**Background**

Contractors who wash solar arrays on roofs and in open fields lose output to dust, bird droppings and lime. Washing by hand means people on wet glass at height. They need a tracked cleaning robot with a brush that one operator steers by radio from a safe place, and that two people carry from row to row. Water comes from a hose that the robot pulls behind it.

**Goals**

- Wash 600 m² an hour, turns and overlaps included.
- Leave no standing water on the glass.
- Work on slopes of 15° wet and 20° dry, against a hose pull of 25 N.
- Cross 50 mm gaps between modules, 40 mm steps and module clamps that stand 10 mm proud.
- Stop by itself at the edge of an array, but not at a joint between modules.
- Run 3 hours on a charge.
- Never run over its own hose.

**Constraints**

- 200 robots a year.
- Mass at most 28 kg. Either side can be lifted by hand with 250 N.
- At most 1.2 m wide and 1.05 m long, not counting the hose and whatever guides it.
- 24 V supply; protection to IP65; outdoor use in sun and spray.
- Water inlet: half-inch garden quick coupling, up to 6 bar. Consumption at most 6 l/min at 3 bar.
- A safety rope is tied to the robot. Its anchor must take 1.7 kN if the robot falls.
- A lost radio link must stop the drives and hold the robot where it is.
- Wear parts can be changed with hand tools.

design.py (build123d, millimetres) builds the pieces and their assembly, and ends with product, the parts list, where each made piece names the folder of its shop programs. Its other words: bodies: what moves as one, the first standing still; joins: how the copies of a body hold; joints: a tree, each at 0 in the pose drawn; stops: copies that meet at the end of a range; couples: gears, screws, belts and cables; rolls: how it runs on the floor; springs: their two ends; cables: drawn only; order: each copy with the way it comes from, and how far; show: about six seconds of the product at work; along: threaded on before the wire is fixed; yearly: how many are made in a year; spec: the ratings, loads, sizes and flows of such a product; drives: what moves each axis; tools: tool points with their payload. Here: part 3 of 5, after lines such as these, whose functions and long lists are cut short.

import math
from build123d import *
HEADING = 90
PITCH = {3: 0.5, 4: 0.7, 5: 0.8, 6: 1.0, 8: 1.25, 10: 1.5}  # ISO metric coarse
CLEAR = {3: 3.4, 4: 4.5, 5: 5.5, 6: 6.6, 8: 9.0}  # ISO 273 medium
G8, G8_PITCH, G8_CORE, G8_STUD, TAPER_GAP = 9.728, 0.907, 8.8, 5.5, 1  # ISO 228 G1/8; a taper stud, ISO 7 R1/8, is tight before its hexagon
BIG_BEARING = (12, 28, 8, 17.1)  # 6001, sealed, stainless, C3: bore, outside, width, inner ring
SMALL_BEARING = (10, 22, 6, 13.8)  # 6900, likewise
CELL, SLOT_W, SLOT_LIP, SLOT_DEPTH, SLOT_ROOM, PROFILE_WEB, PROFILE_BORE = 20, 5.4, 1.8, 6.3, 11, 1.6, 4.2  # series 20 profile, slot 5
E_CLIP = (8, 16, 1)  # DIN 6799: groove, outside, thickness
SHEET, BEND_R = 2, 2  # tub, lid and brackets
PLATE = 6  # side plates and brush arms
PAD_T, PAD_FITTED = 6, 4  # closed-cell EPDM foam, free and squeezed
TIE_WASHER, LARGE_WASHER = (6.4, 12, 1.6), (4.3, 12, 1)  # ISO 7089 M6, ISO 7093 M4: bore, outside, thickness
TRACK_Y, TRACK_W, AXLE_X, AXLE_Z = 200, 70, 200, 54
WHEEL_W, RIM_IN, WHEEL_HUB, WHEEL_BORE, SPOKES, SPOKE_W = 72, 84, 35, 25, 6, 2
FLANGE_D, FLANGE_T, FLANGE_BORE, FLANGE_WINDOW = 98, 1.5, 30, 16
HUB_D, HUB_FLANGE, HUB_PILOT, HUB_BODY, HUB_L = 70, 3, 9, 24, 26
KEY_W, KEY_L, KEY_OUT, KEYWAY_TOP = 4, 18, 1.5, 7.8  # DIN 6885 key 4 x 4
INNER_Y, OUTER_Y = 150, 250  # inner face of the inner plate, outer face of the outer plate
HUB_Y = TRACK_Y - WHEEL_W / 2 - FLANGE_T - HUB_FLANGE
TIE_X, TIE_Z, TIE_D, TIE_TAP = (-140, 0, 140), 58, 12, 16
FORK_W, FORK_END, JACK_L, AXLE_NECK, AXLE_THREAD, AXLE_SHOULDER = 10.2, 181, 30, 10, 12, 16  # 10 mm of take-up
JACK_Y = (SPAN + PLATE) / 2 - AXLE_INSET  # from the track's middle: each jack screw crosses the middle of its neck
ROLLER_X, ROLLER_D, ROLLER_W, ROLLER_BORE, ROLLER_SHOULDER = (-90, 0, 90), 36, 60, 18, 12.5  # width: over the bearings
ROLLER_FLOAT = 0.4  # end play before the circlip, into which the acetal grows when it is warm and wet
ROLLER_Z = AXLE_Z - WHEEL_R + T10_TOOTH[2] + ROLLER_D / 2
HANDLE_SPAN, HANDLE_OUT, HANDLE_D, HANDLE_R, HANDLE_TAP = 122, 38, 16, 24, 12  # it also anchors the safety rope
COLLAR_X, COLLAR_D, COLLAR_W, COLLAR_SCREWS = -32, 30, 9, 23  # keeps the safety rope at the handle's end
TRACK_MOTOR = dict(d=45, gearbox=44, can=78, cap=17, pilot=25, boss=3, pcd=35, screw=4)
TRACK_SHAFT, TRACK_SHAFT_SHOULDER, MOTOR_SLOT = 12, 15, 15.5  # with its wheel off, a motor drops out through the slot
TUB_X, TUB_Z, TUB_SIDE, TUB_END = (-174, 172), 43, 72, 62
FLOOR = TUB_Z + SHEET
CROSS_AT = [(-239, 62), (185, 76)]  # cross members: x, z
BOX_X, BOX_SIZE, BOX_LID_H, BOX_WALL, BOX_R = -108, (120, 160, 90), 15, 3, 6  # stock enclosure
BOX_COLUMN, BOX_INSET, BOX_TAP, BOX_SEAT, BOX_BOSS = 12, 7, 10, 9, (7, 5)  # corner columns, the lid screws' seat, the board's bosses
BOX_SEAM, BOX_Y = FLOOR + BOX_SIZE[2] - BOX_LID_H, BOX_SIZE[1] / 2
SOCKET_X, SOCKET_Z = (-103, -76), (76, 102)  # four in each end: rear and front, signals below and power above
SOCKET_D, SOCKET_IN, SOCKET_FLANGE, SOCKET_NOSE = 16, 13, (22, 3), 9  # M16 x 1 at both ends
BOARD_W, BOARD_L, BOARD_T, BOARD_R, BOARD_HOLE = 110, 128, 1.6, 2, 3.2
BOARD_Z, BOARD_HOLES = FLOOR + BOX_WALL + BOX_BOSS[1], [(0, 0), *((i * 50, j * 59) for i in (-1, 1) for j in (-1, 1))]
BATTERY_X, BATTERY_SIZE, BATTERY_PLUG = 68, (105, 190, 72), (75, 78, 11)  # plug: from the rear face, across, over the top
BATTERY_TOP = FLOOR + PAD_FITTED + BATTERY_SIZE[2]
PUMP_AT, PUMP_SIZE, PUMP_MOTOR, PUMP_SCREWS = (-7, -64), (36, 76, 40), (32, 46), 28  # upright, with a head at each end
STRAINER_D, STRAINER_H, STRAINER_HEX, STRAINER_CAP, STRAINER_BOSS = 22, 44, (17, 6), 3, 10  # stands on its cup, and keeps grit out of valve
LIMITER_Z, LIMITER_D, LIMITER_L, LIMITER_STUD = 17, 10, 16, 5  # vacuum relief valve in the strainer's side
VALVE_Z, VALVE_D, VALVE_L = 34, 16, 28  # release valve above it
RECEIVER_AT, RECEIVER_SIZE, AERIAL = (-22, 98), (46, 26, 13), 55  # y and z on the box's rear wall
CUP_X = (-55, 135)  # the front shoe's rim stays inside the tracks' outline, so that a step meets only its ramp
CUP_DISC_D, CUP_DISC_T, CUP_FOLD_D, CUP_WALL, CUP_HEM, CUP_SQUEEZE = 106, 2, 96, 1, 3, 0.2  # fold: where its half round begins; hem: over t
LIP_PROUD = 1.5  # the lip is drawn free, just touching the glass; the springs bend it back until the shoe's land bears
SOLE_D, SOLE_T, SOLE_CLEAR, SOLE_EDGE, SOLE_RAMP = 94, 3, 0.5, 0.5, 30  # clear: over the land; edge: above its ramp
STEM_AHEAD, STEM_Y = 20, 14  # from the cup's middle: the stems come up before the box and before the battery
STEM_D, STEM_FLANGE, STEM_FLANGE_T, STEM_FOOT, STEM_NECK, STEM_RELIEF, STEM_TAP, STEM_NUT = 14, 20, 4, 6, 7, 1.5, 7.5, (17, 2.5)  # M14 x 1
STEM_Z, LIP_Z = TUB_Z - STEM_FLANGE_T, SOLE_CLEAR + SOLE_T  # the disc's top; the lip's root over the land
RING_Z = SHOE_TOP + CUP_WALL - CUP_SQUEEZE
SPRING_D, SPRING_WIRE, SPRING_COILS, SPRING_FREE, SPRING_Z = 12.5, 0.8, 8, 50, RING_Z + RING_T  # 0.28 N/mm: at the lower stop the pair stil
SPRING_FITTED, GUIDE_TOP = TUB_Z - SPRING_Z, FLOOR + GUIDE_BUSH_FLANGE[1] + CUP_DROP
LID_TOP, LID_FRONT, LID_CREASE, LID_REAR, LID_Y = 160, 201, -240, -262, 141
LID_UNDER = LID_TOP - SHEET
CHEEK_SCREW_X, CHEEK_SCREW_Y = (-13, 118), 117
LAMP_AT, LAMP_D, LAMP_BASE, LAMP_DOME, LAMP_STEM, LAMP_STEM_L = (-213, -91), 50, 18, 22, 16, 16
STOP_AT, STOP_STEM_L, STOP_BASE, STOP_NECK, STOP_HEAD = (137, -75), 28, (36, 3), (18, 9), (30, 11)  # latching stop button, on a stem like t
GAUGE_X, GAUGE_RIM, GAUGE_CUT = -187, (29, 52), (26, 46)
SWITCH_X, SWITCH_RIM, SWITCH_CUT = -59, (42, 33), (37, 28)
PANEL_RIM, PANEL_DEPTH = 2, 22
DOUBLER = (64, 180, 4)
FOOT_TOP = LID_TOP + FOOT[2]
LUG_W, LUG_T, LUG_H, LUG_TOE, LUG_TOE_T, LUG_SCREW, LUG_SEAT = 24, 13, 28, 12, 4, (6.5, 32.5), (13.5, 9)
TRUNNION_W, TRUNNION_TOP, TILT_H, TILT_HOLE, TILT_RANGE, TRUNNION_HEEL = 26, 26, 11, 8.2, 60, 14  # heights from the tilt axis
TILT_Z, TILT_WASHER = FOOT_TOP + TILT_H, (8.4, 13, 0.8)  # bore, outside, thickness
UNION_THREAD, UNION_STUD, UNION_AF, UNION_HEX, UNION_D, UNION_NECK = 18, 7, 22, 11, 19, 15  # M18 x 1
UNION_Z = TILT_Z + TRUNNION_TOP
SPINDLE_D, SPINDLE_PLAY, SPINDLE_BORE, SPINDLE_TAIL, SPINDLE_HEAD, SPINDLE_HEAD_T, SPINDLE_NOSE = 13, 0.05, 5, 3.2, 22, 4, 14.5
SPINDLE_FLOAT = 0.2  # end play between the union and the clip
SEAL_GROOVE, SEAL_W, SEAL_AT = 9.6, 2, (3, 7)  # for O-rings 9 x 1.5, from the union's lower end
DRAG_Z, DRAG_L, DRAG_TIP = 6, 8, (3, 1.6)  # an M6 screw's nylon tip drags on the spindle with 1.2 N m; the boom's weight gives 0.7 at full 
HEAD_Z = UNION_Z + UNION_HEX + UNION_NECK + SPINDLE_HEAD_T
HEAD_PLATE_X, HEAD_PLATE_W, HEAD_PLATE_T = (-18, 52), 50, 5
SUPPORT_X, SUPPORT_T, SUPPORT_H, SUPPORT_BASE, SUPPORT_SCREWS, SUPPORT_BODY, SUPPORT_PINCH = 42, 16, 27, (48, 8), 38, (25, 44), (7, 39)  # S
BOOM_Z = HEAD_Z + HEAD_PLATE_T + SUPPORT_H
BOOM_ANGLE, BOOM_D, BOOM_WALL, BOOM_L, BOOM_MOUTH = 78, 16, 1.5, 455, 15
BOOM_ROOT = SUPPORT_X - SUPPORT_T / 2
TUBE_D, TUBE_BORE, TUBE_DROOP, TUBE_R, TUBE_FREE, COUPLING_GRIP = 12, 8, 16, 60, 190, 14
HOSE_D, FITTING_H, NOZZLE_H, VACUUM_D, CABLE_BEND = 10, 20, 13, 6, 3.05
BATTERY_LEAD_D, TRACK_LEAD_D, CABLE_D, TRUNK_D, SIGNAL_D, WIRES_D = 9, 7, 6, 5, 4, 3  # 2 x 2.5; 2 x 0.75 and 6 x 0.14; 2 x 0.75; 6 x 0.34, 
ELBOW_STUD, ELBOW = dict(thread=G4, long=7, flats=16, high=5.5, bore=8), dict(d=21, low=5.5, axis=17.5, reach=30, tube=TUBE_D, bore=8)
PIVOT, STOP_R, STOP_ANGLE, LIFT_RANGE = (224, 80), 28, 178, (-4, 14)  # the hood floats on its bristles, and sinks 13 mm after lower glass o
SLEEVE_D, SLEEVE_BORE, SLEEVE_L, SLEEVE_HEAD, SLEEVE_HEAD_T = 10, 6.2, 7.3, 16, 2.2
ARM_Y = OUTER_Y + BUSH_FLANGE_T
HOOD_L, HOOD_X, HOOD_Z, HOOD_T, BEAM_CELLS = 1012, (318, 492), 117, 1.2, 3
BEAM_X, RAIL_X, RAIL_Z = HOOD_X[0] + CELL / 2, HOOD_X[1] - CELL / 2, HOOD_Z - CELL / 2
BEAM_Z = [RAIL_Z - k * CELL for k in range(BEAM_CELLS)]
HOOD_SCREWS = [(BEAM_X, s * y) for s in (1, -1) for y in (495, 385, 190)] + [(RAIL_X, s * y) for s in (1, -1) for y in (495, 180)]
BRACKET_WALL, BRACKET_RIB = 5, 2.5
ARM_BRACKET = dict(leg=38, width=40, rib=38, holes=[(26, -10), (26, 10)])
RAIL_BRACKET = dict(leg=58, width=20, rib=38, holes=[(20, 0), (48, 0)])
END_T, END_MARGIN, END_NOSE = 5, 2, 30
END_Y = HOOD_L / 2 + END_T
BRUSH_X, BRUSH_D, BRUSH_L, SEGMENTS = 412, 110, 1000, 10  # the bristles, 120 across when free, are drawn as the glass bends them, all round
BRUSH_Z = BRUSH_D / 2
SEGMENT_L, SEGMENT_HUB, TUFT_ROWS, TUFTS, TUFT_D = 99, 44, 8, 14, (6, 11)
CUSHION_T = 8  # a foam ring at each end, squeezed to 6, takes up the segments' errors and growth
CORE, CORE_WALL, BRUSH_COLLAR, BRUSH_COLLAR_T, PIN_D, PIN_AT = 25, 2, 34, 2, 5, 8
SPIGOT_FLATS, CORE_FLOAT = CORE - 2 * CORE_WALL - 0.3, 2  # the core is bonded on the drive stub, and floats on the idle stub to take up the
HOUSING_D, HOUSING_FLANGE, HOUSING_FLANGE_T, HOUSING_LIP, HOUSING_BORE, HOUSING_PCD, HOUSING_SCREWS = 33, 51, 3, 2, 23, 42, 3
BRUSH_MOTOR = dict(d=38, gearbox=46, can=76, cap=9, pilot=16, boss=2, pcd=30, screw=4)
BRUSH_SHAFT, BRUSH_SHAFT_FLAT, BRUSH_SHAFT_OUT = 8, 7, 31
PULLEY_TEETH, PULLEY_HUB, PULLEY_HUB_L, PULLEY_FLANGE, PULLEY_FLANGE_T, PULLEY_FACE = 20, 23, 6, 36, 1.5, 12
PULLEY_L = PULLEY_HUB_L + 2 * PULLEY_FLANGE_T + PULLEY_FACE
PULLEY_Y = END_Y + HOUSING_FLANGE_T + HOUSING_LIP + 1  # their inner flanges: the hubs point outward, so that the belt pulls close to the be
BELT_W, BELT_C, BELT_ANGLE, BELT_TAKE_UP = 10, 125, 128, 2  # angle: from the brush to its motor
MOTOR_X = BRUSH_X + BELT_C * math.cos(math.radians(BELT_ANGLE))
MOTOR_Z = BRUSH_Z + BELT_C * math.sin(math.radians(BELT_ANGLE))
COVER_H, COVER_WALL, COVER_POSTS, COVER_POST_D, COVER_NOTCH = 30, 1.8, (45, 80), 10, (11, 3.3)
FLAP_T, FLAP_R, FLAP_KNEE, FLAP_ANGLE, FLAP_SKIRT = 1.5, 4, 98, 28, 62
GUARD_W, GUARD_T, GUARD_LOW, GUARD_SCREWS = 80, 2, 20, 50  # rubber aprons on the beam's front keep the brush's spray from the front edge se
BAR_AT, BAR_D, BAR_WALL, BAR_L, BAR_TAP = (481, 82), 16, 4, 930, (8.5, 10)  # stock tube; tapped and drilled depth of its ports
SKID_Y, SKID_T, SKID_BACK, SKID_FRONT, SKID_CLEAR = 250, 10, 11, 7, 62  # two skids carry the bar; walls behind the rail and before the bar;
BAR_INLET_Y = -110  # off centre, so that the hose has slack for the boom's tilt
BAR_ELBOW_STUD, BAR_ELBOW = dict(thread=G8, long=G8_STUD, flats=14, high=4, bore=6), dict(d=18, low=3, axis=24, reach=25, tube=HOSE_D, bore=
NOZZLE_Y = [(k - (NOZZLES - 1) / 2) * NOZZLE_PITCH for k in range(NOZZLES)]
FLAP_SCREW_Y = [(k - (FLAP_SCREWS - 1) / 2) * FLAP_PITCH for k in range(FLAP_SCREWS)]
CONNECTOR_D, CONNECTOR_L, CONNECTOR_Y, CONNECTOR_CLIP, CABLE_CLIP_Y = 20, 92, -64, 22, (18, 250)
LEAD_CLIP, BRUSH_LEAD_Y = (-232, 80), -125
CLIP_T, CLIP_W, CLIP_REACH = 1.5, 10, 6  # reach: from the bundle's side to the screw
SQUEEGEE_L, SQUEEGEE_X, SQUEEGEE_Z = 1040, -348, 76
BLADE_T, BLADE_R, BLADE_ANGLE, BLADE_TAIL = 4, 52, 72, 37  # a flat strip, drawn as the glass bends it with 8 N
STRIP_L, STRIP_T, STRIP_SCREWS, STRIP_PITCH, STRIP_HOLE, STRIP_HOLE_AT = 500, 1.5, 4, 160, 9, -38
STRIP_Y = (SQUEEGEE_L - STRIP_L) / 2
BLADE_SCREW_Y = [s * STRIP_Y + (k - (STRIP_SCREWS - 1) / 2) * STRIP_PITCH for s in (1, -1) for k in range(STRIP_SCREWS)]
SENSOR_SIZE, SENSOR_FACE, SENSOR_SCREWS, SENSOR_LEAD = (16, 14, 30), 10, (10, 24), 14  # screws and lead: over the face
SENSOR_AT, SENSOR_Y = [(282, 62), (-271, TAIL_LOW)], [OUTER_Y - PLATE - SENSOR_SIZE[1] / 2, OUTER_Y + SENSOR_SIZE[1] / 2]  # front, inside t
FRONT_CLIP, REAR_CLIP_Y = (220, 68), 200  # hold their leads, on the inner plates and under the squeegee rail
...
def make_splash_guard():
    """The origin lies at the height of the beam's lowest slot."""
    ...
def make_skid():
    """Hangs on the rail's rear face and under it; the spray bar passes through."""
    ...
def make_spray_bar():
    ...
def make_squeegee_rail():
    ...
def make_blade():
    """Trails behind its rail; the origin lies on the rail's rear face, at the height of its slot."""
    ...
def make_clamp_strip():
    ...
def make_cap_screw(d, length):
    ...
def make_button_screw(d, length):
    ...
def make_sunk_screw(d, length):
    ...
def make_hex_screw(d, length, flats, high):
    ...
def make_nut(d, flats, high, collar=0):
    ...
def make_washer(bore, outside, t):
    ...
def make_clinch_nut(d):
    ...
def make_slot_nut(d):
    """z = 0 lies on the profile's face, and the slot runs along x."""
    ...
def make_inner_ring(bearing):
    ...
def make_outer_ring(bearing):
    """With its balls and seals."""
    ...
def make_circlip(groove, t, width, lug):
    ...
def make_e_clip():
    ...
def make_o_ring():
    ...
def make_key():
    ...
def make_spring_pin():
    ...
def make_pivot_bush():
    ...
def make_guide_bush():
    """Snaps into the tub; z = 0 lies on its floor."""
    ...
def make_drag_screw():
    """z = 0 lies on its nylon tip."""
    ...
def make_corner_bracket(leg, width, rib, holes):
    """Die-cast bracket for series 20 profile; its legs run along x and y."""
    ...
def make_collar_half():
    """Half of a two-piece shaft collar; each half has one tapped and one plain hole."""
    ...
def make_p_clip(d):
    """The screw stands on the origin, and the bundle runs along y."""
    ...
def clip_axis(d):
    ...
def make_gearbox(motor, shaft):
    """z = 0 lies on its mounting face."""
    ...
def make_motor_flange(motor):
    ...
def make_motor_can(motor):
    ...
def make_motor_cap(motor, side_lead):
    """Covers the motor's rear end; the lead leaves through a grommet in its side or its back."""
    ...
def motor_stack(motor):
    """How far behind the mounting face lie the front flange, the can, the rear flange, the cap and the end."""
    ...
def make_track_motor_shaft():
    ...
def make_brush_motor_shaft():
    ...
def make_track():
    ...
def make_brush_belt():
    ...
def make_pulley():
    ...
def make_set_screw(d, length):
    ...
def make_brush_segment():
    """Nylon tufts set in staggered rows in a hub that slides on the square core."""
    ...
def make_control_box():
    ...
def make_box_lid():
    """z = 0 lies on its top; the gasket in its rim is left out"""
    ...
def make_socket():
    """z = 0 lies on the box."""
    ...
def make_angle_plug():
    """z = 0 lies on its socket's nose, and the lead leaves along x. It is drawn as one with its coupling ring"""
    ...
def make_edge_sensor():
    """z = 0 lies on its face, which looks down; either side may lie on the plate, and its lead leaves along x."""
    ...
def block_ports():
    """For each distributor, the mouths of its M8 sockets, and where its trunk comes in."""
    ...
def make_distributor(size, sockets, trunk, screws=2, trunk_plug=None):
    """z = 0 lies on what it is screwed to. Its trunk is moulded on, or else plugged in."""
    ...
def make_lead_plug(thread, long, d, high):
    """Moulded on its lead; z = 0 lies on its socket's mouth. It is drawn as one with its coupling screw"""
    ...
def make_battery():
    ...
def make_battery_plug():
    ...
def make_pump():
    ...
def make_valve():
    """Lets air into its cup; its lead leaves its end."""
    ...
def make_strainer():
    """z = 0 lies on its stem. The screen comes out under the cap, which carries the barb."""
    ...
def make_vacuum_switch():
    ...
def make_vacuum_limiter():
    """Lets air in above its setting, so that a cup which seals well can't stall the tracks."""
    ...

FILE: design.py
def make_receiver():
    with BuildPart() as receiver:
        Box(*RECEIVER_SIZE, align=ON)
        fillet(receiver.edges().filter_by(Axis.Z), 3)
        with Locations(at(RECEIVER_SIZE[0] / 2, 0, RECEIVER_SIZE[2] / 2, AHEAD)):
            Cylinder(2, AERIAL, align=ON)  # the aerial looks through the plastic box, and out behind the lid
    return receiver.part


def make_lamp_base():
    with BuildPart() as base:
        revolve(turned([(LAMP_STEM, LAMP_STEM_L), (LAMP_D, LAMP_BASE)], start=-LAMP_STEM_L), Axis.Z)
    return base.part


def make_lamp_dome():
    with BuildPart() as dome:
        with BuildSketch(Plane.XZ):
            with BuildLine():
                Polyline((0, LAMP_DOME), (0, 0), (LAMP_D / 2, 0))
                TangentArc((0, LAMP_DOME), (LAMP_D / 2, 0), tangent=(1, 0))
            make_face()
        revolve(axis=Axis.Z)
    return dome.part


def make_stop_base():
    with BuildPart() as base:
        revolve(turned([(LAMP_STEM, STOP_STEM_L), STOP_BASE], start=-STOP_STEM_L), Axis.Z)
    return base.part


def make_stop_head():
    """Latches when it is pressed, and is turned to release it."""
    with BuildPart() as head:
        revolve(turned([STOP_NECK, STOP_HEAD]), Axis.Z)
    return head.part


def make_panel_housing(rim, cut):
    """Snaps into a cut-out of the lid; z = 0 lies on the lid."""
    with BuildPart() as housing:
        Box(*rim, PANEL_RIM, align=ON)
        with BuildSketch():
            RectangleRounded(cut[0] - 0.2, cut[1] - 0.2, 1)
        extrude(amount=-PANEL_DEPTH)
        with BuildSketch(Plane.YZ):
            barb = [(cut[1] / 2 - 0.1, -SHEET - 6), (cut[1] / 2 + 0.5, -SHEET)]
            Polygon(*barb, *[(-u, v) for u, v in barb[::-1]], align=None)
        extrude(amount=4, both=True)
        Box(cut[0] - 4, cut[1] - 4, PANEL_RIM, align=ON, mode=Mode.SUBTRACT)
    return housing.part


def make_gauge_face():
    with BuildPart() as face:
        Box(GAUGE_CUT[0] - 4, GAUGE_CUT[1] - 4, PANEL_RIM - 0.5, align=ON)
    return face.part


def make_rocker():
    half = SWITCH_CUT[0] / 2 - 2.2
    with BuildPart() as rocker:
        with BuildSketch(Plane.XZ):
            Polygon((-half, 0), (half, 0), (half, PANEL_RIM + 3), (0, PANEL_RIM + 0.5), (-half, PANEL_RIM), align=None)
        extrude(amount=SWITCH_CUT[1] / 2 - 2.2, both=True)
    return rocker.part


def make_connector_half():
    """Plug or socket of an inline connector, from its coupling ring to its gland."""
    with BuildPart() as half:
        revolve(turned([(CONNECTOR_D + 2, 10), (CONNECTOR_D, CONNECTOR_L / 2 - 23), (CONNECTOR_D - 4, 12)], lead_in=1.2, start=1), Axis.Z)
    return half.part


def make_connector_ring():
    with BuildPart() as band:
        Cylinder(CONNECTOR_D / 2 + 1, 2)
    return band.part


# ---------------------------------------------------------------- bought: water and vacuum fittings
def make_elbow_stud(thread, long, flats, high, bore):
    with BuildPart() as stud:
        add(make_nut(bore, flats, high))
        Cylinder(thread / 2, long, align=UNDER)
        Hole(bore / 2)
    return stud.part


def make_elbow_body(d, low, axis, reach, tube, bore):
    with BuildPart() as body:
        with Locations((0, 0, low)):
            Cylinder(d / 2 - 1.5, axis - low, align=ON)
        with Locations(at(0, 0, axis, AHEAD)):
            Sphere(d / 2 - 1)
            add(revolve(turned([(d - 3, reach / 3), (d, 2 * reach / 3 - 4), (d - 4, 2), (d - 1, 2)]), Axis.Z, mode=Mode.PRIVATE))
            Cylinder(bore / 2, reach, align=ON, mode=Mode.SUBTRACT)
            with Locations((0, 0, reach)):
                Cylinder(tube / 2, 0.7 * reach, align=UNDER, mode=Mode.SUBTRACT)
        Cylinder(bore / 2, axis + bore / 2, align=ON, mode=Mode.SUBTRACT)
    return body.part


def make_elbow(stud, body):
    with BuildPart() as elbow:
        add(make_elbow_stud(**stud))
        add(make_elbow_body(**body))
    return elbow.part


def make_hose_fitting():
    with BuildPart() as fitting:
        revolve(turned([(G8, G8_STUD), (15.5, FITTING_H - 4), (13, 2), (15.5, 2)], [(6, G8_STUD + 4), (HOSE_D, FITTING_H - 4)], start=-G8_STUD), Axis.Z)
        add(make_nut(14, 16, 8))
    return fitting.part


def make_nozzle():
    with BuildPart() as nozzle:
        revolve(turned([(G8, G8_STUD), (10, NOZZLE_H)], [(5, G8_STUD + NOZZLE_H - 3), (1.5, 3)], 0.3, -G8_STUD), Axis.Z)
        add(make_nut(8, 12, 6))
        with Locations((0, 0, NOZZLE_H)):
            Box(10, 1.6, 3, mode=Mode.SUBTRACT)  # spreads the jet into a fan
    return nozzle.part


def make_screw_plug():
    with BuildPart() as plug:
        revolve(turned([(G8, 8), (14, 3)], start=-8), Axis.Z)
        with BuildSketch(Plane.XY.offset(3)):
            RegularPolygon(5 / 2, 6, major_radius=False)
        extrude(amount=-5, mode=Mode.SUBTRACT)
    return plug.part


def make_shaft_support():
    """SK16: the boom runs along x, and a screw across the slit draws it shut."""
    with BuildPart() as support:
        with BuildSketch(Plane.YZ) as face:
            Rectangle(*SUPPORT_BASE, align=(Align.CENTER, Align.MIN))
            Rectangle(*SUPPORT_BODY, align=(Align.CENTER, Align.MIN))
            chamfer(face.vertices().group_by(Axis.Y)[-1], 3)
            with Locations((0, SUPPORT_H)):
                Circle(BOOM_D / 2, mode=Mode.SUBTRACT)
                Rectangle(1.5, SUPPORT_H, align=(Align.CENTER, Align.MIN), mode=Mode.SUBTRACT)
        extrude(amount=SUPPORT_T / 2, both=True)
        with GridLocations(0, SUPPORT_SCREWS, 1, 2):
            Hole(CLEAR[5] / 2)
        with Locations(at(0, 0, SUPPORT_PINCH[1], LEFT)):
            Hole(4 / 2)
            Cylinder(CLEAR[4] / 2, SUPPORT_T, align=ON, mode=Mode.SUBTRACT)
        with Locations(at(0, SUPPORT_PINCH[0], SUPPORT_PINCH[1], LEFT)):
            Cylinder(7.5 / 2, SUPPORT_T, align=ON, mode=Mode.SUBTRACT)
    return support.part


def tube_path():
    """Along the boom, and drooping beyond its end: three corners in the boom's upright plane."""
    knee = (BOOM_ROOT + BOOM_L + TUBE_R * math.tan(math.radians(TUBE_DROOP / 2)), 0)
    return (0.3 * ELBOW["reach"], 0), knee, polar(TUBE_FREE, -TUBE_DROOP, knee)


def make_boom_tube():
    with BuildPart() as tube:
        with BuildLine(Plane.XZ):
            FilletPolyline(*tube_path(), radius=TUBE_R)
        with BuildSketch(Plane.YZ.offset(tube_path()[0][0])):
            Circle(TUBE_D / 2)
            Circle(TUBE_BORE / 2, mode=Mode.SUBTRACT)
        sweep()
    return tube.part


def make_inlet_fitting():
    """Push-in fitting with a G3/4 nose; z = 0 lies on the tube's end."""
    with BuildPart() as fitting:
        revolve(turned([(17, COUPLING_GRIP), (22, 6), (26.4, 8)], [(TUBE_D, COUPLING_GRIP), (TUBE_BORE, 14)], start=-COUPLING_GRIP), Axis.Z)
        add(make_nut(20, 24, 5))
    return fitting.part


def make_inlet_ring():
    with BuildPart() as band:
        revolve(turned([(33, 5)], 26.4, start=6), Axis.Z)
    return band.part


def make_inlet_nipple():
    """Half-inch garden quick-coupling nipple on a ribbed G3/4 socket."""
    with BuildPart() as nipple:
        revolve(turned([(30, 15), (20, 5), (13.5, 4), (17, 3), (15.8, 4), (13, 2), (15.8, 3)], [(26.4, 3), (TUBE_BORE, 33)], 1, 11), Axis.Z)
        with Locations((0, 0, 18)), PolarLocations(15, 10):
            Box(2, 2, 12)
    return nipple.part


# ---------------------------------------------------------------- places
def upright(x, y, z=0, turn=0):
    """For a plate or a section that is drawn as seen from the robot's right."""
    return at(x, y, z, RIGHT) * Rot(0, 0, turn)


def wheel_face(side, x, sense, out=0):
    """On a wheel's outer face (sense 1) or its inner one, looking away from the wheel."""
    return outward(side, x, TRACK_Y + sense * (WHEEL_W / 2 + out), AXLE_Z, sense)


def screwed(place, holes, high=0):
    return [place * Pos(x, y, high) for x, y in holes]


def in_slot(x, y, z, way):
    return at(x, y, z, way, LEFT)


def bracket_place(side, x, y, z, ahead):
    """In the corner between a cross profile and a plate that runs ahead of it or behind it."""
    return at(x, side * y, z, UP if side * ahead > 0 else DOWN, (ahead, 0, 0))


MOTOR_STACK, BRUSH_STACK = motor_stack(TRACK_MOTOR), motor_stack(BRUSH_MOTOR)
BOOM_WAY, BOOM_ACROSS = (*polar(1, BOOM_ANGLE), 0), (*polar(1, BOOM_ANGLE + 90), 0)
BELT_WAY = (polar(1, BELT_ANGLE)[0], 0, polar(1, BELT_ANGLE)[1])
INLET_WAY = (*polar(polar(1, TUBE_DROOP)[0], BOOM_ANGLE), -polar(1, TUBE_DROOP)[1])
INLET = (*polar(tube_path()[2][0], BOOM_ANGLE), BOOM_Z + tube_path()[2][1])
HOOD_TOP = HOOD_Z + HOOD_T
BAR_PORT = BAR_D / 2 + TAPER_GAP
CUSHION_FITTED = (BRUSH_L + CORE_FLOAT - SEGMENTS * SEGMENT_L) / 2
STEM_TOP, RECEIVER_X = TUB_Z + STEM_NECK, BOX_X - BOX_SIZE[0] / 2 + BOX_WALL
SPLITTER_PORTS, SUCTION_PORTS, LID_PORTS = block_ports()
SPLITTERS = [at(x + sense * CELL / 2, 0, z, (sense, 0, 0), UP) for (x, z), sense in zip(CROSS_AT[::-1], SIDES)]  # front, rear
SUCTION_BLOCK, LID_BLOCK = at(*SUCTION_BLOCK_AT, FLOOR), at(*LID_BLOCK_AT, LID_UNDER - DOUBLER[2], DOWN)
SOCKET_KINDS = ("Signal",) * 4 + ("Motor", "Power", "Motor", "Motor")
CONNECTOR_X, CONNECTOR_Z = BEAM_X + clip_axis(CONNECTOR_D)[0], HOOD_TOP + clip_axis(CONNECTOR_D)[1]
LEAD_CONNECTOR = (LEAD_CLIP[0] + CONNECTOR_CLIP, clip_axis(CONNECTOR_D)[1] - INNER_Y, LEAD_CLIP[1] + clip_axis(CONNECTOR_D)[0])

BRUSH_LEAD = (CROSS_AT[1][0], BRUSH_LEAD_Y, CROSS_AT[1][1] + CELL / 2 + clip_axis(CABLE_D)[1])
PLUG_AT = (BATTERY_X - BATTERY_SIZE[0] / 2 + BATTERY_PLUG[0], BATTERY_PLUG[1], BATTERY_TOP + BATTERY_PLUG[2])

if __name__ == "__main__":
    cap = {size: make_cap_screw(*size) for size in [(3, 10), (4, 16), (5, 10), (5, 12), (5, 14), (6, 16), (8, 16), (8, 40)]}
    button = {size: make_button_screw(*size) for size in [(3, 6), (3, 10), (3, 20), (4, 6), (4, 8), (4, 10), (4, 12), (4, 16), (4, 35), (5, 6), (5, 8), (5, 10), (5, 16)]}
    slot_nut, clinch_nut = {d: make_slot_nut(d) for d in (4, 5)}, make_clinch_nut(5)
    big_inner, big_outer = make_inner_ring(BIG_BEARING), make_outer_ring(BIG_BEARING)
    small_inner, small_outer = make_inner_ring(SMALL_BEARING), make_outer_ring(SMALL_BEARING)
    wheel, flange, track, segment = make_wheel(), make_wheel_flange(), make_track(), make_brush_segment()
    lock_nut, axle_washer = make_nut(8, 13, 6.8, 2.4), make_washer(8.4, 16, 1.6)
    socket, angle_plug, large_washer, set_screw = make_socket(), make_angle_plug(), make_washer(*LARGE_WASHER), make_set_screw(4, 8)

    def each(piece, places):
        return [piece.moved(place) for place in places]

    def both(y, holes, sense=1):
        return [outward(s, x, y, z, sense) for s in SIDES for x, z in holes]

    drive_axis, idler_axis = [(-AXLE_X, AXLE_Z)], [(AXLE_X, AXLE_Z)]
    motor_at = [at(-AXLE_X, s * INNER_Y, AXLE_Z, (0, s, 0), UP) for s in SIDES]
    wheel_bearings = [wheel_face(s, x, sense, -BIG_BEARING[2]) for s in SIDES for x, sense in ((-AXLE_X, 1), (AXLE_X, 1), (AXLE_X, -1))]
    roller_bearings = [outward(s, x, TRACK_Y + sense * ROLLER_W / 2, ROLLER_Z, -sense) for s in SIDES for x in ROLLER_X for sense in (-1, 1)]
    axle_ends = [outward(s, AXLE_X, y, AXLE_Z, sense) for s in SIDES for y, sense in ((INNER_Y, -1), (OUTER_Y, 1))]
    collar = [at(COLLAR_X, -OUTER_Y - HANDLE_OUT, TIE_Z, way) for way in (UP, DOWN)]
    inner_ties, outer_ties = both(INNER_Y - SHEET, TIES, -1), both(OUTER_Y, TIES)
    sensors = [at(x, s * y, z, UP, way) for (x, z), y, way in zip(SENSOR_AT, SENSOR_Y, (AHEAD, BACK)) for s in SIDES]
    sensor_screws = [place for holes, y, sense in zip(SENSOR_HOLES, SENSOR_Y, (-1, 1)) for place in both(y + sense * SENSOR_SIZE[1] / 2, holes, sense)]
    front_clips = [at(FRONT_CLIP[0], s * INNER_Y, FRONT_CLIP[1], (0, -s, 0), UP) for s in SIDES]
    rear_clips = [at(SQUEEGEE_X, s * REAR_CLIP_Y, SQUEEGEE_Z - CELL / 2, DOWN) for s in SIDES]
    lead_sockets = [block * socket for block, (its, _) in (*((place, SPLITTER_PORTS) for place in SPLITTERS), (SUCTION_BLOCK, SUCTION_PORTS), (LID_BLOCK, LID_PORTS)) for socket in its]
    sockets = [at(SOCKET_X[column], side * BOX_Y, SOCKET_Z[row], (0, side, 0), (BACK, AHEAD)[column]) for side, column, row in SOCKETS]
    of_kind = lambda kind, high=0: [place * Pos(0, 0, high) for place, its in zip(sockets, SOCKET_KINDS) if its == kind]
    nose = SOCKET_FLANGE[1] + SOCKET_NOSE
    guides = lambda z, way=UP: [at(x, y, z, way) for x, y in GUIDE_AT]
    stems = lambda z, way=UP: [at(x, y, z, way) for x, y in STEM_AT]
    cups = lambda z, holes=((0, 0),), way=UP: [at(centre + x, y, z, way) for centre in CUP_X for x, y in holes]
    strainer_port = lambda z: [at(x, STEM_Y + STRAINER_D / 2, STEM_TOP + z, LEFT) for x in STEM_X]
    under_tub = lambda holes: [at(x, y, TUB_Z, DOWN) for x, y in holes]
    tilt_seat = at(0, TRUNNION_W / 2 + LUG_T - LUG_SEAT[1], TILT_Z, LEFT)
    head = at(0, 0, HEAD_Z, UP, BOOM_WAY)
    support = head * Pos(SUPPORT_X, 0, HEAD_PLATE_T)
    elbow = head * Pos(0, 0, SPINDLE_NOSE)
    inlet = at(*INLET, INLET_WAY, BOOM_ACROSS)
    arm_brackets = [bracket_place(s, HOOD_X[0], ARM_Y + PLATE, ARM_HOLES[0][1] - ARM_BRACKET["holes"][0][1], -1) for s in SIDES]
    rail_brackets = [bracket_place(s, TAIL_X, OUTER_Y, SQUEEGEE_Z, 1) for s in SIDES]
    arm_slots = [in_slot(HOOD_X[0], s * (ARM_Y + PLATE + HOOD_X[0] - x), z, BACK) for s in SIDES for x, z in ARM_HOLES]
    tail_slots = [in_slot(TAIL_X, s * (OUTER_Y + x - TAIL_X), z, AHEAD) for s in SIDES for x, z in TAIL_HOLES]
    hood_slots = [in_slot(x, y, HOOD_Z, UP) for x, y in HOOD_SCREWS]
    clip_slots = [in_slot(BEAM_X, y, HOOD_Z, UP) for y in CLIP_Y]
    flap_slots = [in_slot(HOOD_X[1], y, RAIL_Z, AHEAD) for y in FLAP_SCREW_Y]
    guard_slots = [in_slot(BEAM_X + CELL / 2, s * SENSOR_Y[0] + i * GUARD_SCREWS / 2, BEAM_Z[-1], AHEAD) for s in SIDES for i in SIDES]
    skid_slots = [in_slot(RAIL_X - CELL / 2, s * SKID_Y, RAIL_Z, BACK) for s in SIDES]
    blade_slots = [in_slot(SQUEEGEE_X - CELL / 2, y, SQUEEGEE_Z, BACK) for y in BLADE_SCREW_Y]
    raised = lambda places, high: [place * Pos(0, 0, high) for place in places]
    housings = both(HOOD_L / 2, [(BRUSH_X, BRUSH_Z)])
    brush_axis = lambda y: at(BRUSH_X, y, BRUSH_Z, LEFT, BELT_WAY)
    brush_motor = at(MOTOR_X, HOOD_L / 2, MOTOR_Z, LEFT, BELT_WAY)
    pulleys = [at(x, PULLEY_Y + PULLEY_L, z, RIGHT, BELT_WAY) for x, z in ((BRUSH_X, BRUSH_Z), (MOTOR_X, MOTOR_Z))]
    connectors = [at(CONNECTOR_X, CONNECTOR_Y, CONNECTOR_Z, LEFT), at(*LEAD_CONNECTOR, AHEAD)]
    lead_clip = at(LEAD_CLIP[0], -INNER_Y, LEAD_CLIP[1], LEFT, UP)
    brush_lead_clip = in_slot(BRUSH_LEAD[0], BRUSH_LEAD_Y - clip_axis(CABLE_D)[0], CROSS_AT[1][1] + CELL / 2, UP)
    motor_screws = [outward(1, BRUSH_X + x, END_Y, BRUSH_Z + z) for x, z in BRUSH_MOTOR_HOLES]
    idle_stub = brush_axis(-BRUSH_L / 2 - CORE_FLOAT) * Rot(180, 0, 0)
    first_segment = CUSHION_FITTED - BRUSH_L / 2 - CORE_FLOAT

    assembly = Compound(children=[
        Pos(0, 0, TUB_Z) * make_tub(),  # Tub-1
        *each(make_inner_plate(), [upright(0, s * (INNER_Y + PLATE / 2)) for s in SIDES]),  # Inner plate
        *each(make_outer_plate(), [upright(0, s * (OUTER_Y - PLATE / 2)) for s in SIDES]),  # Outer plate
        *each(make_tie_bar(), both(INNER_Y + PLATE, TIES)),  # Tie bar
        *each(make_washer(*TIE_WASHER), inner_ties + outer_ties),  # Tie washer
        *each(cap[6, 16], raised(inner_ties, TIE_WASHER[2])),  # Inner tie screw
        *each(cap[6, 16], raised(outer_ties, TIE_WASHER[2])),  # Outer tie screw
        *each(make_cross_member(), [upright(x, 0, z) for x, z in CROSS_AT]),  # Cross member
        *each(button[5, 16], both(INNER_Y + PLATE, CROSS_AT)),  # Cross member screw
        *each(make_handle(), both(OUTER_Y, [(0, TIE_Z)])),  # Handle
        *each(cap[8, 16], both(OUTER_Y - PLATE, HANDLE_HOLES, -1)),  # Handle screw
        *each(make_collar_half(), collar),  # Rope collar
        *each(cap[3, 10], [place * Pos(0, COLLAR_SCREWS / 2, 3) for place in collar]),  # Collar screw

        *each(make_gearbox(TRACK_MOTOR, TRACK_SHAFT_SHOULDER), motor_at),  # Track gearbox
        *each(make_motor_flange(TRACK_MOTOR), [place * Pos(0, 0, -MOTOR_STACK[k]) for place in motor_at for k in (0, 2)]),  # Track motor flange
        *each(make_motor_can(TRACK_MOTOR), raised(motor_at, -MOTOR_STACK[1])),  # Track motor
        *each(make_motor_cap(TRACK_MOTOR, True), raised(motor_at, -MOTOR_STACK[3])),  # Track brake and encoder
        *each(make_track_motor_shaft(), both(INNER_Y, drive_axis)),  # Track motor shaft
        *each(button[4, 12], both(INNER_Y + PLATE, MOTOR_HOLES)),  # Track motor screw
        *each(make_key(), both(HUB_Y + HUB_L / 2, [(TRACK_SHAFT / 2 + KEY_OUT - AXLE_X, AXLE_Z)])),  # Key
        *each(make_drive_hub(), both(HUB_Y, drive_axis)),  # Drive hub
        *each(button[4, 12], [p for s in SIDES for p in screwed(wheel_face(s, -AXLE_X, -1), WHEEL_HOLES, FLANGE_T + HUB_FLANGE)]),  # Hub screw
        *each(make_washer(5.3, 18, 1.5), both(HUB_Y + HUB_L, drive_axis)),  # Shaft washer
        *each(cap[5, 12], both(HUB_Y + HUB_L + 1.5, drive_axis)),  # Shaft screw
        *each(wheel, [upright(x, s * TRACK_Y, AXLE_Z) for s in SIDES for x in (-AXLE_X, AXLE_X)]),  # Wheel
        *each(flange, [wheel_face(s, x, sense) for s in SIDES for x in (-AXLE_X, AXLE_X) for sense in (-1, 1)]),  # Wheel flange
        *each(button[4, 8], [p for s in SIDES for x, sense in ((-AXLE_X, 1), (AXLE_X, -1), (AXLE_X, 1)) for p in screwed(wheel_face(s, x, sense), WHEEL_HOLES, FLANGE_T)]),  # Flange screw
        *each(big_inner, wheel_bearings),  # Wheel bearing inner ring
        *each(big_outer, wheel_bearings),  # Wheel bearing outer ring
        *each(make_stub_axle(), both(OUTER_Y - PLATE, drive_axis, -1)),  # Stub axle
        *each(button[4, 10], both(OUTER_Y, STUB_HOLES)),  # Stub screw
        *each(make_idler_axle(), both(TRACK_Y, idler_axis)),  # Idler axle
        *each(make_idler_spacer(), [wheel_face(s, AXLE_X, sense) for s in SIDES for sense in (-1, 1)]),  # Idler spacer
        *each(axle_washer, axle_ends),  # Idler washer
        *each(lock_nut, raised(axle_ends, 1.6)),  # Idler nut
        *each(make_set_screw(4, JACK_L), [at(FORK_END + JACK_L, s * y, AXLE_Z, AHEAD) for s in SIDES for y in (TRACK_Y - JACK_Y, TRACK_Y + JACK_Y)]),  # Jack screw
        *each(make_roller_axle(), both(INNER_Y + PLATE, ROLLERS)),  # Roller axle
        *each(axle_washer, both(INNER_Y, ROLLERS, -1)),  # Roller washer
        *each(lock_nut, both(INNER_Y - 1.6, ROLLERS, -1)),  # Roller nut
        *each(make_road_roller(), both(TRACK_Y, ROLLERS)),  # Road roller
        *each(small_inner, roller_bearings),  # Roller bearing inner ring
        *each(small_outer, roller_bearings),  # Roller bearing outer ring
        *each(make_circlip(9.6, 1, 1.8, 3.3), both(TRACK_Y + ROLLER_W / 2 + ROLLER_FLOAT + 0.05, ROLLERS)),  # Roller circlip
        *each(track, [upright(0, s * TRACK_Y, AXLE_Z) for s in SIDES]),  # Track

        *each(make_edge_sensor(), sensors),  # Edge sensor
        *each(button[3, 20], sensor_screws),  # Sensor screw
        *each(make_distributor(SPLITTER_SIZE, *SPLITTER_PORTS, 1), SPLITTERS),  # Sensor splitter
        *each(button[4, 10], raised(SPLITTERS, BLOCK_SEAT)),  # Splitter screw
        *each(slot_nut[4], [place * Rot(0, 0, 90) for place in rear_clips]),  # Sensor slot nut
        *each(make_p_clip(SIGNAL_D), front_clips + rear_clips),  # Sensor clip
        *each(button[4, 8], raised(front_clips + rear_clips, 2 * CLIP_T)),  # Sensor clip screw
        SUCTION_BLOCK * make_distributor(SUCTION_BLOCK_SIZE, *SUCTION_PORTS),  # Suction distributor-1
        *each(make_clinch_nut(4), under_tub(SUCTION_BLOCK_HOLES)),  # Distributor clinch nut
        LID_BLOCK * make_distributor(LID_BLOCK_SIZE, *LID_PORTS, 2, LID_PLUG),  # Lid distributor-1
        *each(button[4, 8], [*(at(x, y, FLOOR + BLOCK_SEAT) for x, y in SUCTION_BLOCK_HOLES), *(at(x, y, LID_UNDER - DOUBLER[2] - BLOCK_SEAT, DOWN) for x, y in LID_BLOCK_HOLES)]),  # Distributor screw
        *each(make_lead_plug(**LEAD_PLUG), lead_sockets),  # Lead plug
        LID_BLOCK * LID_PORTS[1] * make_lead_plug(**LID_PLUG),  # Lid plug-1
        Pos(BOX_X, 0, FLOOR) * make_control_box(),  # Control box-1
        *each(button[4, 8], under_tub(BOX_FEET)),  # Box foot screw
        Pos(BOX_X, 0, BOARD_Z) * make_board(),  # Control board-1
        *each(button[3, 6], screwed(Pos(BOX_X, 0, BOARD_Z), BOARD_HOLES, BOARD_T)),  # Board screw
        at(RECEIVER_X, *RECEIVER_AT, AHEAD) * make_receiver(),  # Receiver-1
        *each(socket, of_kind("Signal")),  # Signal socket
        *each(socket, of_kind("Motor")),  # Motor socket
        *each(socket, of_kind("Power")),  # Power socket
        *each(make_nut(SOCKET_D, 21, 4), raised(sockets, -BOX_WALL - 4)),  # Socket nut
        *each(angle_plug, of_kind("Signal", nose)),  # Signal plug
        *each(angle_plug, of_kind("Motor", nose)),  # Motor plug
        *each(angle_plug, of_kind("Power", nose)),  # Power plug
        at(BOX_X, 0, BOX_SEAM + BOX_LID_H, DOWN) * make_box_lid(),  # Box lid-1
        *each(cap[4, 16], [Pos(x, y, BOX_SEAM + BOX_SEAT) for x, y in BOX_FEET]),  # Box screw
        *each(make_battery_cheek(), [at(sum(CHEEK_SCREW_X) / 2, s * CHEEK_SCREW_Y, FLOOR, UP, (s, 0, 0)) for s in SIDES]),  # Battery cheek
        *each(clinch_nut, [at(x, y, z, way) for x, y in CHEEK_HOLES for z, way in ((FLOOR + SHEET, UP), (LID_UNDER - SHEET, DOWN))]),  # Cheek clinch nut
        *each(button[5, 8], under_tub(CHEEK_HOLES)),  # Cheek screw
        Pos(BATTERY_X, 0, FLOOR) * make_battery_pad(),  # Battery pad-1
        Pos(BATTERY_X, 0, FLOOR + PAD_FITTED) * make_battery(),  # Battery-1
        at(*PLUG_AT, BACK) * make_battery_plug(),  # Battery plug-1
        Pos(BATTERY_X, 0, FLOOR) * make_battery_strap(),  # Battery strap-1
        *each(clinch_nut, under_tub(STRAP_HOLES)),  # Tub clinch nut
        *each(button[5, 6], [Pos(x, y, FLOOR + SHEET) for x, y in STRAP_HOLES]),  # Strap screw
        Pos(*PUMP_AT, FLOOR) * make_pump(),  # Vacuum pump-1
        *each(button[4, 8], under_tub(PUMP_HOLES)),  # Pump screw
        *each(make_strainer(), stems(STEM_TOP)[::2]),  # Strainer
        *each(make_vacuum_limiter(), strainer_port(LIMITER_Z)),  # Vacuum limiter
        *each(make_valve(), strainer_port(VALVE_Z)),  # Release valve
        *each(make_vacuum_switch(), stems(STEM_TOP)[1::2]),  # Vacuum switch
        *each(make_cup(), cups(0)),  # Suction cup
        *each(make_cup_disc(), cups(STEM_Z - CUP_DISC_T)),  # Cup disc
        *each(make_cup_stem(), stems(STEM_Z)),  # Cup stem
        *each(make_nut(STEM_D, *STEM_NUT), stems(STEM_Z - CUP_DISC_T, DOWN) + stems(FLOOR)),  # Cup nut
        *each(make_cup_shoe(), cups(LIP_PROUD)),  # Cup shoe
        *each(make_cup_lip(), cups(LIP_PROUD)),  # Cup lip
        *each(make_cup_sole(), cups(LIP_PROUD + SOLE_CLEAR)),  # Cup sole
        *each(make_sunk_screw(3, 10), cups(LIP_PROUD + SOLE_CLEAR, SOLE_HOLES, DOWN)),  # Sole screw
        *each(make_cup_ring(), cups(RING_Z)),  # Cup ring
        *each(button[3, 10], cups(SPRING_Z, RING_HOLES)),  # Ring screw
        *each(make_cup_guide(), guides(SPRING_Z)),  # Cup guide
        *each(button[4, 10], guides(RING_Z, DOWN)),  # Guide screw
        *each(make_cup_spring(), guides(SPRING_Z)),  # Cup spring
        *each(make_guide_bush(), guides(FLOOR)),  # Guide bush
        *each(large_washer, guides(GUIDE_TOP)),  # Guide washer
        *each(button[4, 8], guides(GUIDE_TOP + LARGE_WASHER[2])),  # Guide stop screw
        *each(make_lid_pillar(), [Pos(x, y, FLOOR) for x, y in PILLARS]),  # Lid pillar
        *each(button[5, 10], under_tub(PILLARS)),  # Pillar screw

        Pos(0, 0, LID_TOP) * make_lid(),  # Lid-1
        *each(cap[5, 10], [Pos(x, y, LID_TOP) for x, y in PILLARS + CHEEK_HOLES]),  # Lid screw
        Pos(*LAMP_AT, LID_TOP) * make_lamp_base(),  # Lamp base-1
        Pos(*LAMP_AT, LID_TOP + LAMP_BASE) * make_lamp_dome(),  # Lamp dome-1
        at(*LAMP_AT, LID_UNDER, DOWN) * make_nut(LAMP_STEM, 19, 4),  # Lamp nut-1
        Pos(*STOP_AT, LID_TOP) * make_stop_base(),  # Stop base-1
        Pos(*STOP_AT, LID_TOP + STOP_BASE[1]) * make_stop_head(),  # Stop head-1
        at(*STOP_AT, LID_UNDER, DOWN) * make_nut(LAMP_STEM, 19, 4),  # Stop nut-1
        Pos(GAUGE_X, 0, LID_TOP) * make_panel_housing(GAUGE_RIM, GAUGE_CUT),  # Charge gauge-1
        Pos(GAUGE_X, 0, LID_TOP) * make_gauge_face(),  # Gauge face-1
        Pos(SWITCH_X, 0, LID_TOP) * make_panel_housing(SWITCH_RIM, SWITCH_CUT),  # Main switch-1
        Pos(SWITCH_X, 0, LID_TOP) * make_rocker(),  # Rocker-1
        Pos(0, 0, LID_UNDER - DOUBLER[2]) * make_doubler(),  # Doubler-1
        Pos(0, 0, LID_TOP) * make_post_foot(),  # Post foot-1
        at(0, TRUNNION_W / 2, FOOT_TOP) * make_post_lug(),  # Post lug-1
        at(0, -TRUNNION_W / 2, FOOT_TOP, UP, BACK) * make_tapped_lug(),  # Tapped lug-1
        *each(cap[4, 16], [Pos(x, y, FOOT_TOP + LUG_TOE_T) for x, y in POST_HOLES]),  # Post screw
        Pos(0, 0, TILT_Z) * make_trunnion(),  # Trunnion-1
        tilt_seat * make_washer(*TILT_WASHER),  # Tilt washer-1
        tilt_seat * Pos(0, 0, TILT_WASHER[2]) * cap[8, 40],  # Tilt screw-1
        at(OUTLET[0], 0, TILT_Z + OUTLET[1], OUTLET_WAY, LEFT) * make_hose_fitting(),  # Hose fitting-1
        Pos(0, 0, UNION_Z) * make_union_body(),  # Union body-1
        at(0, (SPINDLE_D - SPINDLE_PLAY) / 2, UNION_Z + DRAG_Z, LEFT) * make_drag_screw(),  # Swivel screw-1
        Pos(0, 0, UNION_Z - UNION_STUD) * make_spindle(),  # Spindle-1
        *each(make_o_ring(), [Pos(0, 0, UNION_Z - UNION_STUD + z) for z in SEAL_AT]),  # Spindle seal
        Pos(0, 0, UNION_Z - UNION_STUD - SPINDLE_FLOAT - E_CLIP[2] - 0.03) * make_e_clip(),  # Spindle clip-1
        head * make_head_plate(),  # Head plate-1
        head * Pos(0, 0, HEAD_PLATE_T) * make_nut(UNION_THREAD, 24, 4),  # Head nut-1
        elbow * make_elbow_stud(**ELBOW_STUD),  # Boom elbow stud-1
        elbow * make_elbow_body(**ELBOW),  # Boom elbow-1
        support * make_shaft_support(),  # Boom support-1
        *each(cap[5, 14], screwed(head, SUPPORT_HOLES, HEAD_PLATE_T + SUPPORT_BASE[1])),  # Support screw
        support * at(0, *SUPPORT_PINCH, LEFT) * cap[4, 16],  # Pinch screw-1
        head * at(BOOM_ROOT, 0, BOOM_Z - HEAD_Z, AHEAD) * make_boom(),  # Boom-1
        head * Pos(0, 0, BOOM_Z - HEAD_Z) * make_boom_tube(),  # Boom tube-1
        inlet * make_inlet_fitting(),  # Inlet fitting-1
        inlet * make_inlet_ring(),  # Inlet ring-1
        inlet * make_inlet_nipple(),  # Inlet nipple-1

        *each(make_pivot_sleeve(), both(OUTER_Y, [PIVOT, STOP_PIN])),  # Pivot sleeve
        *each(cap[6, 16], both(OUTER_Y + SLEEVE_L + SLEEVE_HEAD_T, [PIVOT, STOP_PIN])),  # Pivot screw
        *each(make_brush_arm(), [upright(PIVOT[0], s * (ARM_Y + PLATE / 2), PIVOT[1]) for s in SIDES]),  # Brush arm
        *each(make_pivot_bush(), both(OUTER_Y, [PIVOT])),  # Pivot bush
        *each(make_corner_bracket(**ARM_BRACKET), arm_brackets),  # Arm bracket
        *each(cap[5, 10], both(ARM_Y + PLATE + BRACKET_WALL, ARM_HOLES)),  # Arm screw
        *each(slot_nut[5], arm_slots),  # Beam slot nut
        *each(cap[5, 10], raised(arm_slots, BRACKET_WALL)),  # Beam screw

        upright(BEAM_X, 0, BEAM_Z[1]) * make_hood_beam(),  # Hood beam-1
        upright(RAIL_X, 0, RAIL_Z) * make_hood_rail(),  # Hood rail-1
        Pos(sum(HOOD_X) / 2, 0, HOOD_Z) * make_hood_sheet(),  # Hood sheet-1
        *each(slot_nut[4], hood_slots + clip_slots + flap_slots + skid_slots + guard_slots),  # Hood slot nut
        *each(button[4, 6], raised(hood_slots, HOOD_T)),  # Hood screw
        upright(BRUSH_X, END_Y - END_T / 2, BRUSH_Z) * make_drive_end_plate(),  # Drive end plate-1
        upright(BRUSH_X, END_T / 2 - END_Y, BRUSH_Z) * make_idle_end_plate(),  # Idle end plate-1
        *each(button[5, 16], both(END_Y, END_HOLES)),  # End plate screw
        *each(make_bearing_housing(), housings),  # Bearing housing
        *each(button[4, 8], [p for place in housings for p in screwed(place, HOUSING_HOLES, END_T + HOUSING_FLANGE_T)]),  # Housing screw
        *each(big_inner, housings),  # Brush bearing inner ring
        *each(big_outer, housings),  # Brush bearing outer ring
        brush_axis(0) * make_brush_core(),  # Brush core-1
        *each(segment, [brush_axis(first_segment + k * SEGMENT_L) for k in range(SEGMENTS)]),  # Brush segment
        *each(make_brush_cushion(), [brush_axis(y - (CUSHION_T - CUSHION_FITTED) / 2) for y in (BRUSH_L / 2 - CUSHION_FITTED, first_segment - CUSHION_FITTED)]),  # Brush cushion
        brush_axis(BRUSH_L / 2) * make_drive_stub(),  # Drive stub-1
        idle_stub * make_idle_stub(),  # Idle stub-1
        brush_axis(BRUSH_L / 2) * at(0, 0, -PIN_AT, AHEAD) * make_spring_pin(),  # Stub pin-1
        brush_motor * make_gearbox(BRUSH_MOTOR, BRUSH_SHAFT),  # Brush gearbox-1
        *each(make_motor_flange(BRUSH_MOTOR), [brush_motor * Pos(0, 0, -BRUSH_STACK[k]) for k in (0, 2)]),  # Brush motor flange
        brush_motor * Pos(0, 0, -BRUSH_STACK[1]) * make_motor_can(BRUSH_MOTOR),  # Brush motor-1
        brush_motor * Pos(0, 0, -BRUSH_STACK[3]) * make_motor_cap(BRUSH_MOTOR, False),  # Brush motor cap-1
        brush_motor * make_brush_motor_shaft(),  # Brush motor shaft-1
        *each(make_washer(4.3, 9, 0.8), motor_screws),  # Brush motor washer
        *each(make_hex_screw(4, 12, 7, 2.8), raised(motor_screws, 0.8)),  # Brush motor screw
        *each(make_pulley(), pulleys),  # Pulley
        *each(set_screw, [place * at(BRUSH_SHAFT_FLAT - BRUSH_SHAFT / 2 + 8, 0, PULLEY_HUB_L / 2, AHEAD) for place in pulleys]),  # Pulley screw
        brush_axis(PULLEY_Y + PULLEY_FLANGE_T + PULLEY_FACE / 2) * Pos(BELT_C / 2, 0, 0) * make_brush_belt(),  # Brush belt-1
        upright(BRUSH_X, END_Y, BRUSH_Z, BELT_ANGLE) * make_belt_cover(),  # Belt cover-1
        *each(button[4, 35], screwed(brush_axis(END_Y), [(u, 0) for u in COVER_POSTS], COVER_H)),  # Cover screw
        Pos(HOOD_X[1], 0, RAIL_Z) * make_flap(),  # Flap-1
        *each(large_washer, raised(flap_slots, FLAP_T)),  # Flap washer
        *each(button[4, 8], raised(flap_slots, FLAP_T + LARGE_WASHER[2])),  # Flap screw
        *each(make_splash_guard(), [in_slot(BEAM_X + CELL / 2, s * SENSOR_Y[0], BEAM_Z[-1], AHEAD) for s in SIDES]),  # Splash guard
        *each(large_washer, raised(guard_slots, GUARD_T)),  # Guard washer
        *each(button[4, 8], raised(guard_slots, GUARD_T + LARGE_WASHER[2])),  # Guard screw
        *each(make_skid(), [upright(0, s * SKID_Y) for s in SIDES]),  # Skid
        *each(button[4, 16], raised(skid_slots, SKID_BACK)),  # Skid screw
        upright(BAR_AT[0], 0, BAR_AT[1]) * make_spray_bar(),  # Spray bar-1
        *each(set_screw, [at(BAR_AT[0] + BAR_D / 2 + 8, s * SKID_Y, BAR_AT[1], AHEAD) for s in SIDES]),  # Bar screw
        *each(make_nozzle(), [at(BAR_AT[0], y, BAR_AT[1] - BAR_PORT, DOWN, LEFT) for y in NOZZLE_Y]),  # Nozzle
        *each(make_screw_plug(), both(BAR_L / 2, [BAR_AT])),  # Bar plug
        at(BAR_AT[0] + BAR_PORT, BAR_INLET_Y, BAR_AT[1], AHEAD) * make_elbow(BAR_ELBOW_STUD, BAR_ELBOW),  # Bar elbow-1
        *each(make_connector_half(), [place * turn for place in connectors for turn in (Pos(), Rot(180, 0, 0))]),  # Connector half
        *each(make_connector_ring(), connectors),  # Connector ring
        *each(make_p_clip(CONNECTOR_D), [Pos(BEAM_X, CLIP_Y[0], HOOD_TOP), lead_clip]),  # Connector clip
        *each(make_p_clip(CABLE_D), [*(Pos(BEAM_X, y, HOOD_TOP) for y in CABLE_CLIP_Y), brush_lead_clip]),  # Cable clip
        *each(button[4, 10], raised(clip_slots, HOOD_T + 2 * CLIP_T)),  # Clip screw
        *each(slot_nut[4], [brush_lead_clip, *(place * Rot(0, 0, 90) for place in SPLITTERS)]),  # Member slot nut
        *each(button[4, 8], raised([lead_clip, brush_lead_clip], 2 * CLIP_T)),  # Lead clip screw

        upright(SQUEEGEE_X, 0, SQUEEGEE_Z) * make_squeegee_rail(),  # Squeegee rail-1
        Pos(SQUEEGEE_X - CELL / 2, 0, SQUEEGEE_Z) * make_blade(),  # Blade-1
        *each(make_clamp_strip(), [at(SQUEEGEE_X - CELL / 2 - BLADE_T, s * STRIP_Y, SQUEEGEE_Z, BACK) for s in SIDES]),  # Clamp strip
        *each(slot_nut[4], blade_slots),  # Blade slot nut
        *each(button[4, 10], raised(blade_slots, BLADE_T + STRIP_T)),  # Blade screw
        *each(make_corner_bracket(**RAIL_BRACKET), rail_brackets),  # Rail bracket
        *each(slot_nut[5], tail_slots),  # Rail slot nut
        *each(cap[5, 10], raised(tail_slots, BRACKET_WALL)),  # Rail screw
        *each(cap[5, 10], both(OUTER_Y + BRACKET_WALL, TAIL_HOLES)),  # Tail screw
    ]).locate(Rot(0, 0, HEADING))


# ---------------------------------------------------------------- the product
def headed(point):
    """A point or a direction of the robot, as it stands."""
    return [round(v, 3) for v in Vector(point).rotate(Axis.Z, HEADING)]


def n(name, *numbers):
    return [f"{name}-{k}" for k in numbers or (1,)]


def run(name, count, first=1):
    return n(name, *range(first, first + count))


def half(k, name, count=1):
    """The copies on the left (k = 0) or the right (k = 1)."""
    return run(name, count, k * count + 1)


def ones(*names):
    return [f"{name}-1" for name in names]


def thread(male, d, start, end, pitch=None):
    return {"male": male, "d": d, "pitch": pitch or PITCH[d], "from": list(start), "to": list(end)}


def axial(male, d, low, high, pitch=None, x=0, y=0):
    return thread(male, d, (x, y, low), (x, y, high), pitch)


def socket_threads(mouths, plug):
    return [thread(False, plug["thread"], *[[round(v, 3) for v in (mouth * Pos(0, 0, z)).position] for z in (0, -plug["long"] - 1)], 1) for mouth in mouths]


def made(material, finish, **more):
    return {"material": material, "finish": finish, **more}


def bought(name, material, finish, grams, *threads, **more):
    return {"bought": name, "material": material, "finish": finish, "grams": grams, **({"threads": list(threads)} if threads else {}), **more}


def standard(name, *pieces):
    return {piece: {"bought": name, "finish": "stainless steel"} for piece in pieces}


ALU, SHEET_ALU, EXTRUDED, STAINLESS, ACETAL, EPDM = "aluminium 6061-T6", "aluminium 5052-H32", "aluminium 6063-T6", "stainless steel 303", "acetal (POM)", "rubber EPDM"
BLACK, SILVER, BRIGHT, GREY = "#1d2024 anodised", "#cfd1cc anodised aluminium", "stainless steel", "#c3cbd0 paint"
TRACK_UNIT = "planetary gear motor 45 mm, 24 V, 80 W, 60:1, 50 rpm, 7 N m, IP65, with spring brake and Hall encoder"
BRUSH_UNIT = "planetary gear motor 38 mm, 24 V, 80 W, 10:1, 300 rpm, 2 N m, IP65, output shaft on two ball bearings, side load 200 N at 15 mm from the face"
CONNECTOR, LAMP, GAUGE = "inline connector IP68, keyed, 8 poles, 10 A", "signal lamp 50 mm, LED, green and red, 24 V 1 W, IP67", "battery gauge 24 V, snap-in, potted with its lead, IP67 front and back"
SWITCH, NIPPLE = "sealed rocker switch 42 x 33, 24 V 6 A, potted with its lead, IP67 front and back", "garden quick-coupling nipple 1/2 inch, G3/4 socket"
BOOM_ELBOW = "push-in elbow G1/4, 12 mm tube, 10 bar"
ENCLOSURE = "polycarbonate enclosure 160 x 120 x 90, IP66, with threaded inserts"
STOP = "emergency stop button 16 mm, latching, turn to release, one break contact 24 V 1 A, potted with its lead, IP67"
POLES = {"Signal": "8 poles, 5 A", "Motor": "8 poles, 10 A", "Power": "2 poles, 25 A"}

MADE = {
    "Tub": made(SHEET_ALU, "#1d2024 paint"), "Inner plate": made(ALU, BLACK), "Outer plate": made(ALU, BLACK), "Tie bar": made(ALU, BLACK), "Cross member": made(EXTRUDED, BLACK),
    "Handle": made("structural steel S355", "#26292d paint"), "Drive hub": made(ALU, BLACK), "Wheel": made(EXTRUDED, "#3a3d40 anodised"), "Wheel flange": made(SHEET_ALU, "#3a3d40 anodised"),
    "Stub axle": made(STAINLESS, BRIGHT), "Idler axle": made(STAINLESS, BRIGHT), "Idler spacer": made(STAINLESS, BRIGHT), "Roller axle": made(STAINLESS, BRIGHT), "Road roller": made(ACETAL, "black plastic"),
    "Control board": made("FR4", "green"), "Cup shoe": made(ACETAL, "black plastic"), "Cup ring": made(SHEET_ALU, BLACK), "Skid": made(ACETAL, "black plastic"), "Brush cushion": made("foam", "black rubber"),
    "Battery cheek": made(SHEET_ALU, "#66706f paint"), "Battery pad": made("foam", "black rubber"), "Battery strap": made(SHEET_ALU, BLACK), "Lid pillar": made(ALU, BLACK),
    "Cup guide": made(STAINLESS, BRIGHT), "Suction cup": made(EPDM, "black rubber"), "Cup disc": made(SHEET_ALU, BLACK), "Cup stem": made(STAINLESS, BRIGHT), "Cup spring": made("stainless steel 304", BRIGHT),
    "Cup lip": made(EPDM, "black rubber"), "Cup sole": made(ACETAL, "black plastic"), "Splash guard": made(EPDM, "black rubber"),
    "Lid": made(SHEET_ALU, GREY), "Doubler": made(ALU, SILVER), "Post foot": made(ALU, "#3b3835 anodised"), "Post lug": made(ALU, "#b9b4aa anodised aluminium"), "Trunnion": made(ALU, BLACK),
    "Union body": made("brass C360", "nickel"), "Spindle": made(STAINLESS, BRIGHT), "Head plate": made(ALU, "#3b3835 anodised"), "Boom": made(ALU, "#55575a anodised"),
    "Pivot sleeve": made(STAINLESS, BRIGHT), "Brush arm": made(ALU, "#3a3d40 anodised"), "Hood beam": made(EXTRUDED, SILVER), "Hood rail": made(EXTRUDED, SILVER), "Hood sheet": made(SHEET_ALU, "#c6c7c5 anodised aluminium"),
    "Drive end plate": made(ALU, BLACK), "Idle end plate": made(ALU, BLACK), "Bearing housing": made(ALU, BLACK), "Brush core": made(EXTRUDED, SILVER), "Drive stub": made(STAINLESS, BRIGHT), "Idle stub": made(STAINLESS, BRIGHT),
    "Belt cover": made("ASA", "#e8362f plastic"), "Flap": made("PP", "black plastic"), "Spray bar": made(EXTRUDED, SILVER),
    "Squeegee rail": made(EXTRUDED, "#e4e6e6 anodised aluminium"), "Blade": made(EPDM, "#35383c rubber"), "Clamp strip": made("stainless steel 304", "#7d8184 stainless steel"),
    "Tapped lug": made(ALU, "#b9b4aa anodised aluminium"),
}

BOUGHT = {  # screws in metal threads go in with medium thread locker; the joins list it only where they turn
    **standard("ISO4762 M3x10", "Collar screw"), **standard("ISO4762 M4x16", "Box screw", "Post screw", "Pinch screw"), **standard("ISO7380 M4x35", "Cover screw"), **standard("ISO4026 M4x30", "Jack screw"),
    **standard("ISO4762 M5x10", "Lid screw", "Arm screw", "Beam screw", "Rail screw", "Tail screw"), **standard("ISO4762 M5x12", "Shaft screw"), **standard("ISO4762 M5x14", "Support screw"),
    **standard("ISO4762 M8x40", "Tilt screw"), **standard("ISO4762 M8x16", "Handle screw"), **standard("ISO4762 M6x16", "Pivot screw", "Inner tie screw", "Outer tie screw"), **standard("ISO7089 M6", "Tie washer"),
    **standard("ISO7380 M3x6", "Board screw"), **standard("ISO7380 M3x10", "Ring screw"), **standard("ISO7380 M3x20", "Sensor screw"), **standard("ISO10642 M3x10", "Sole screw"),
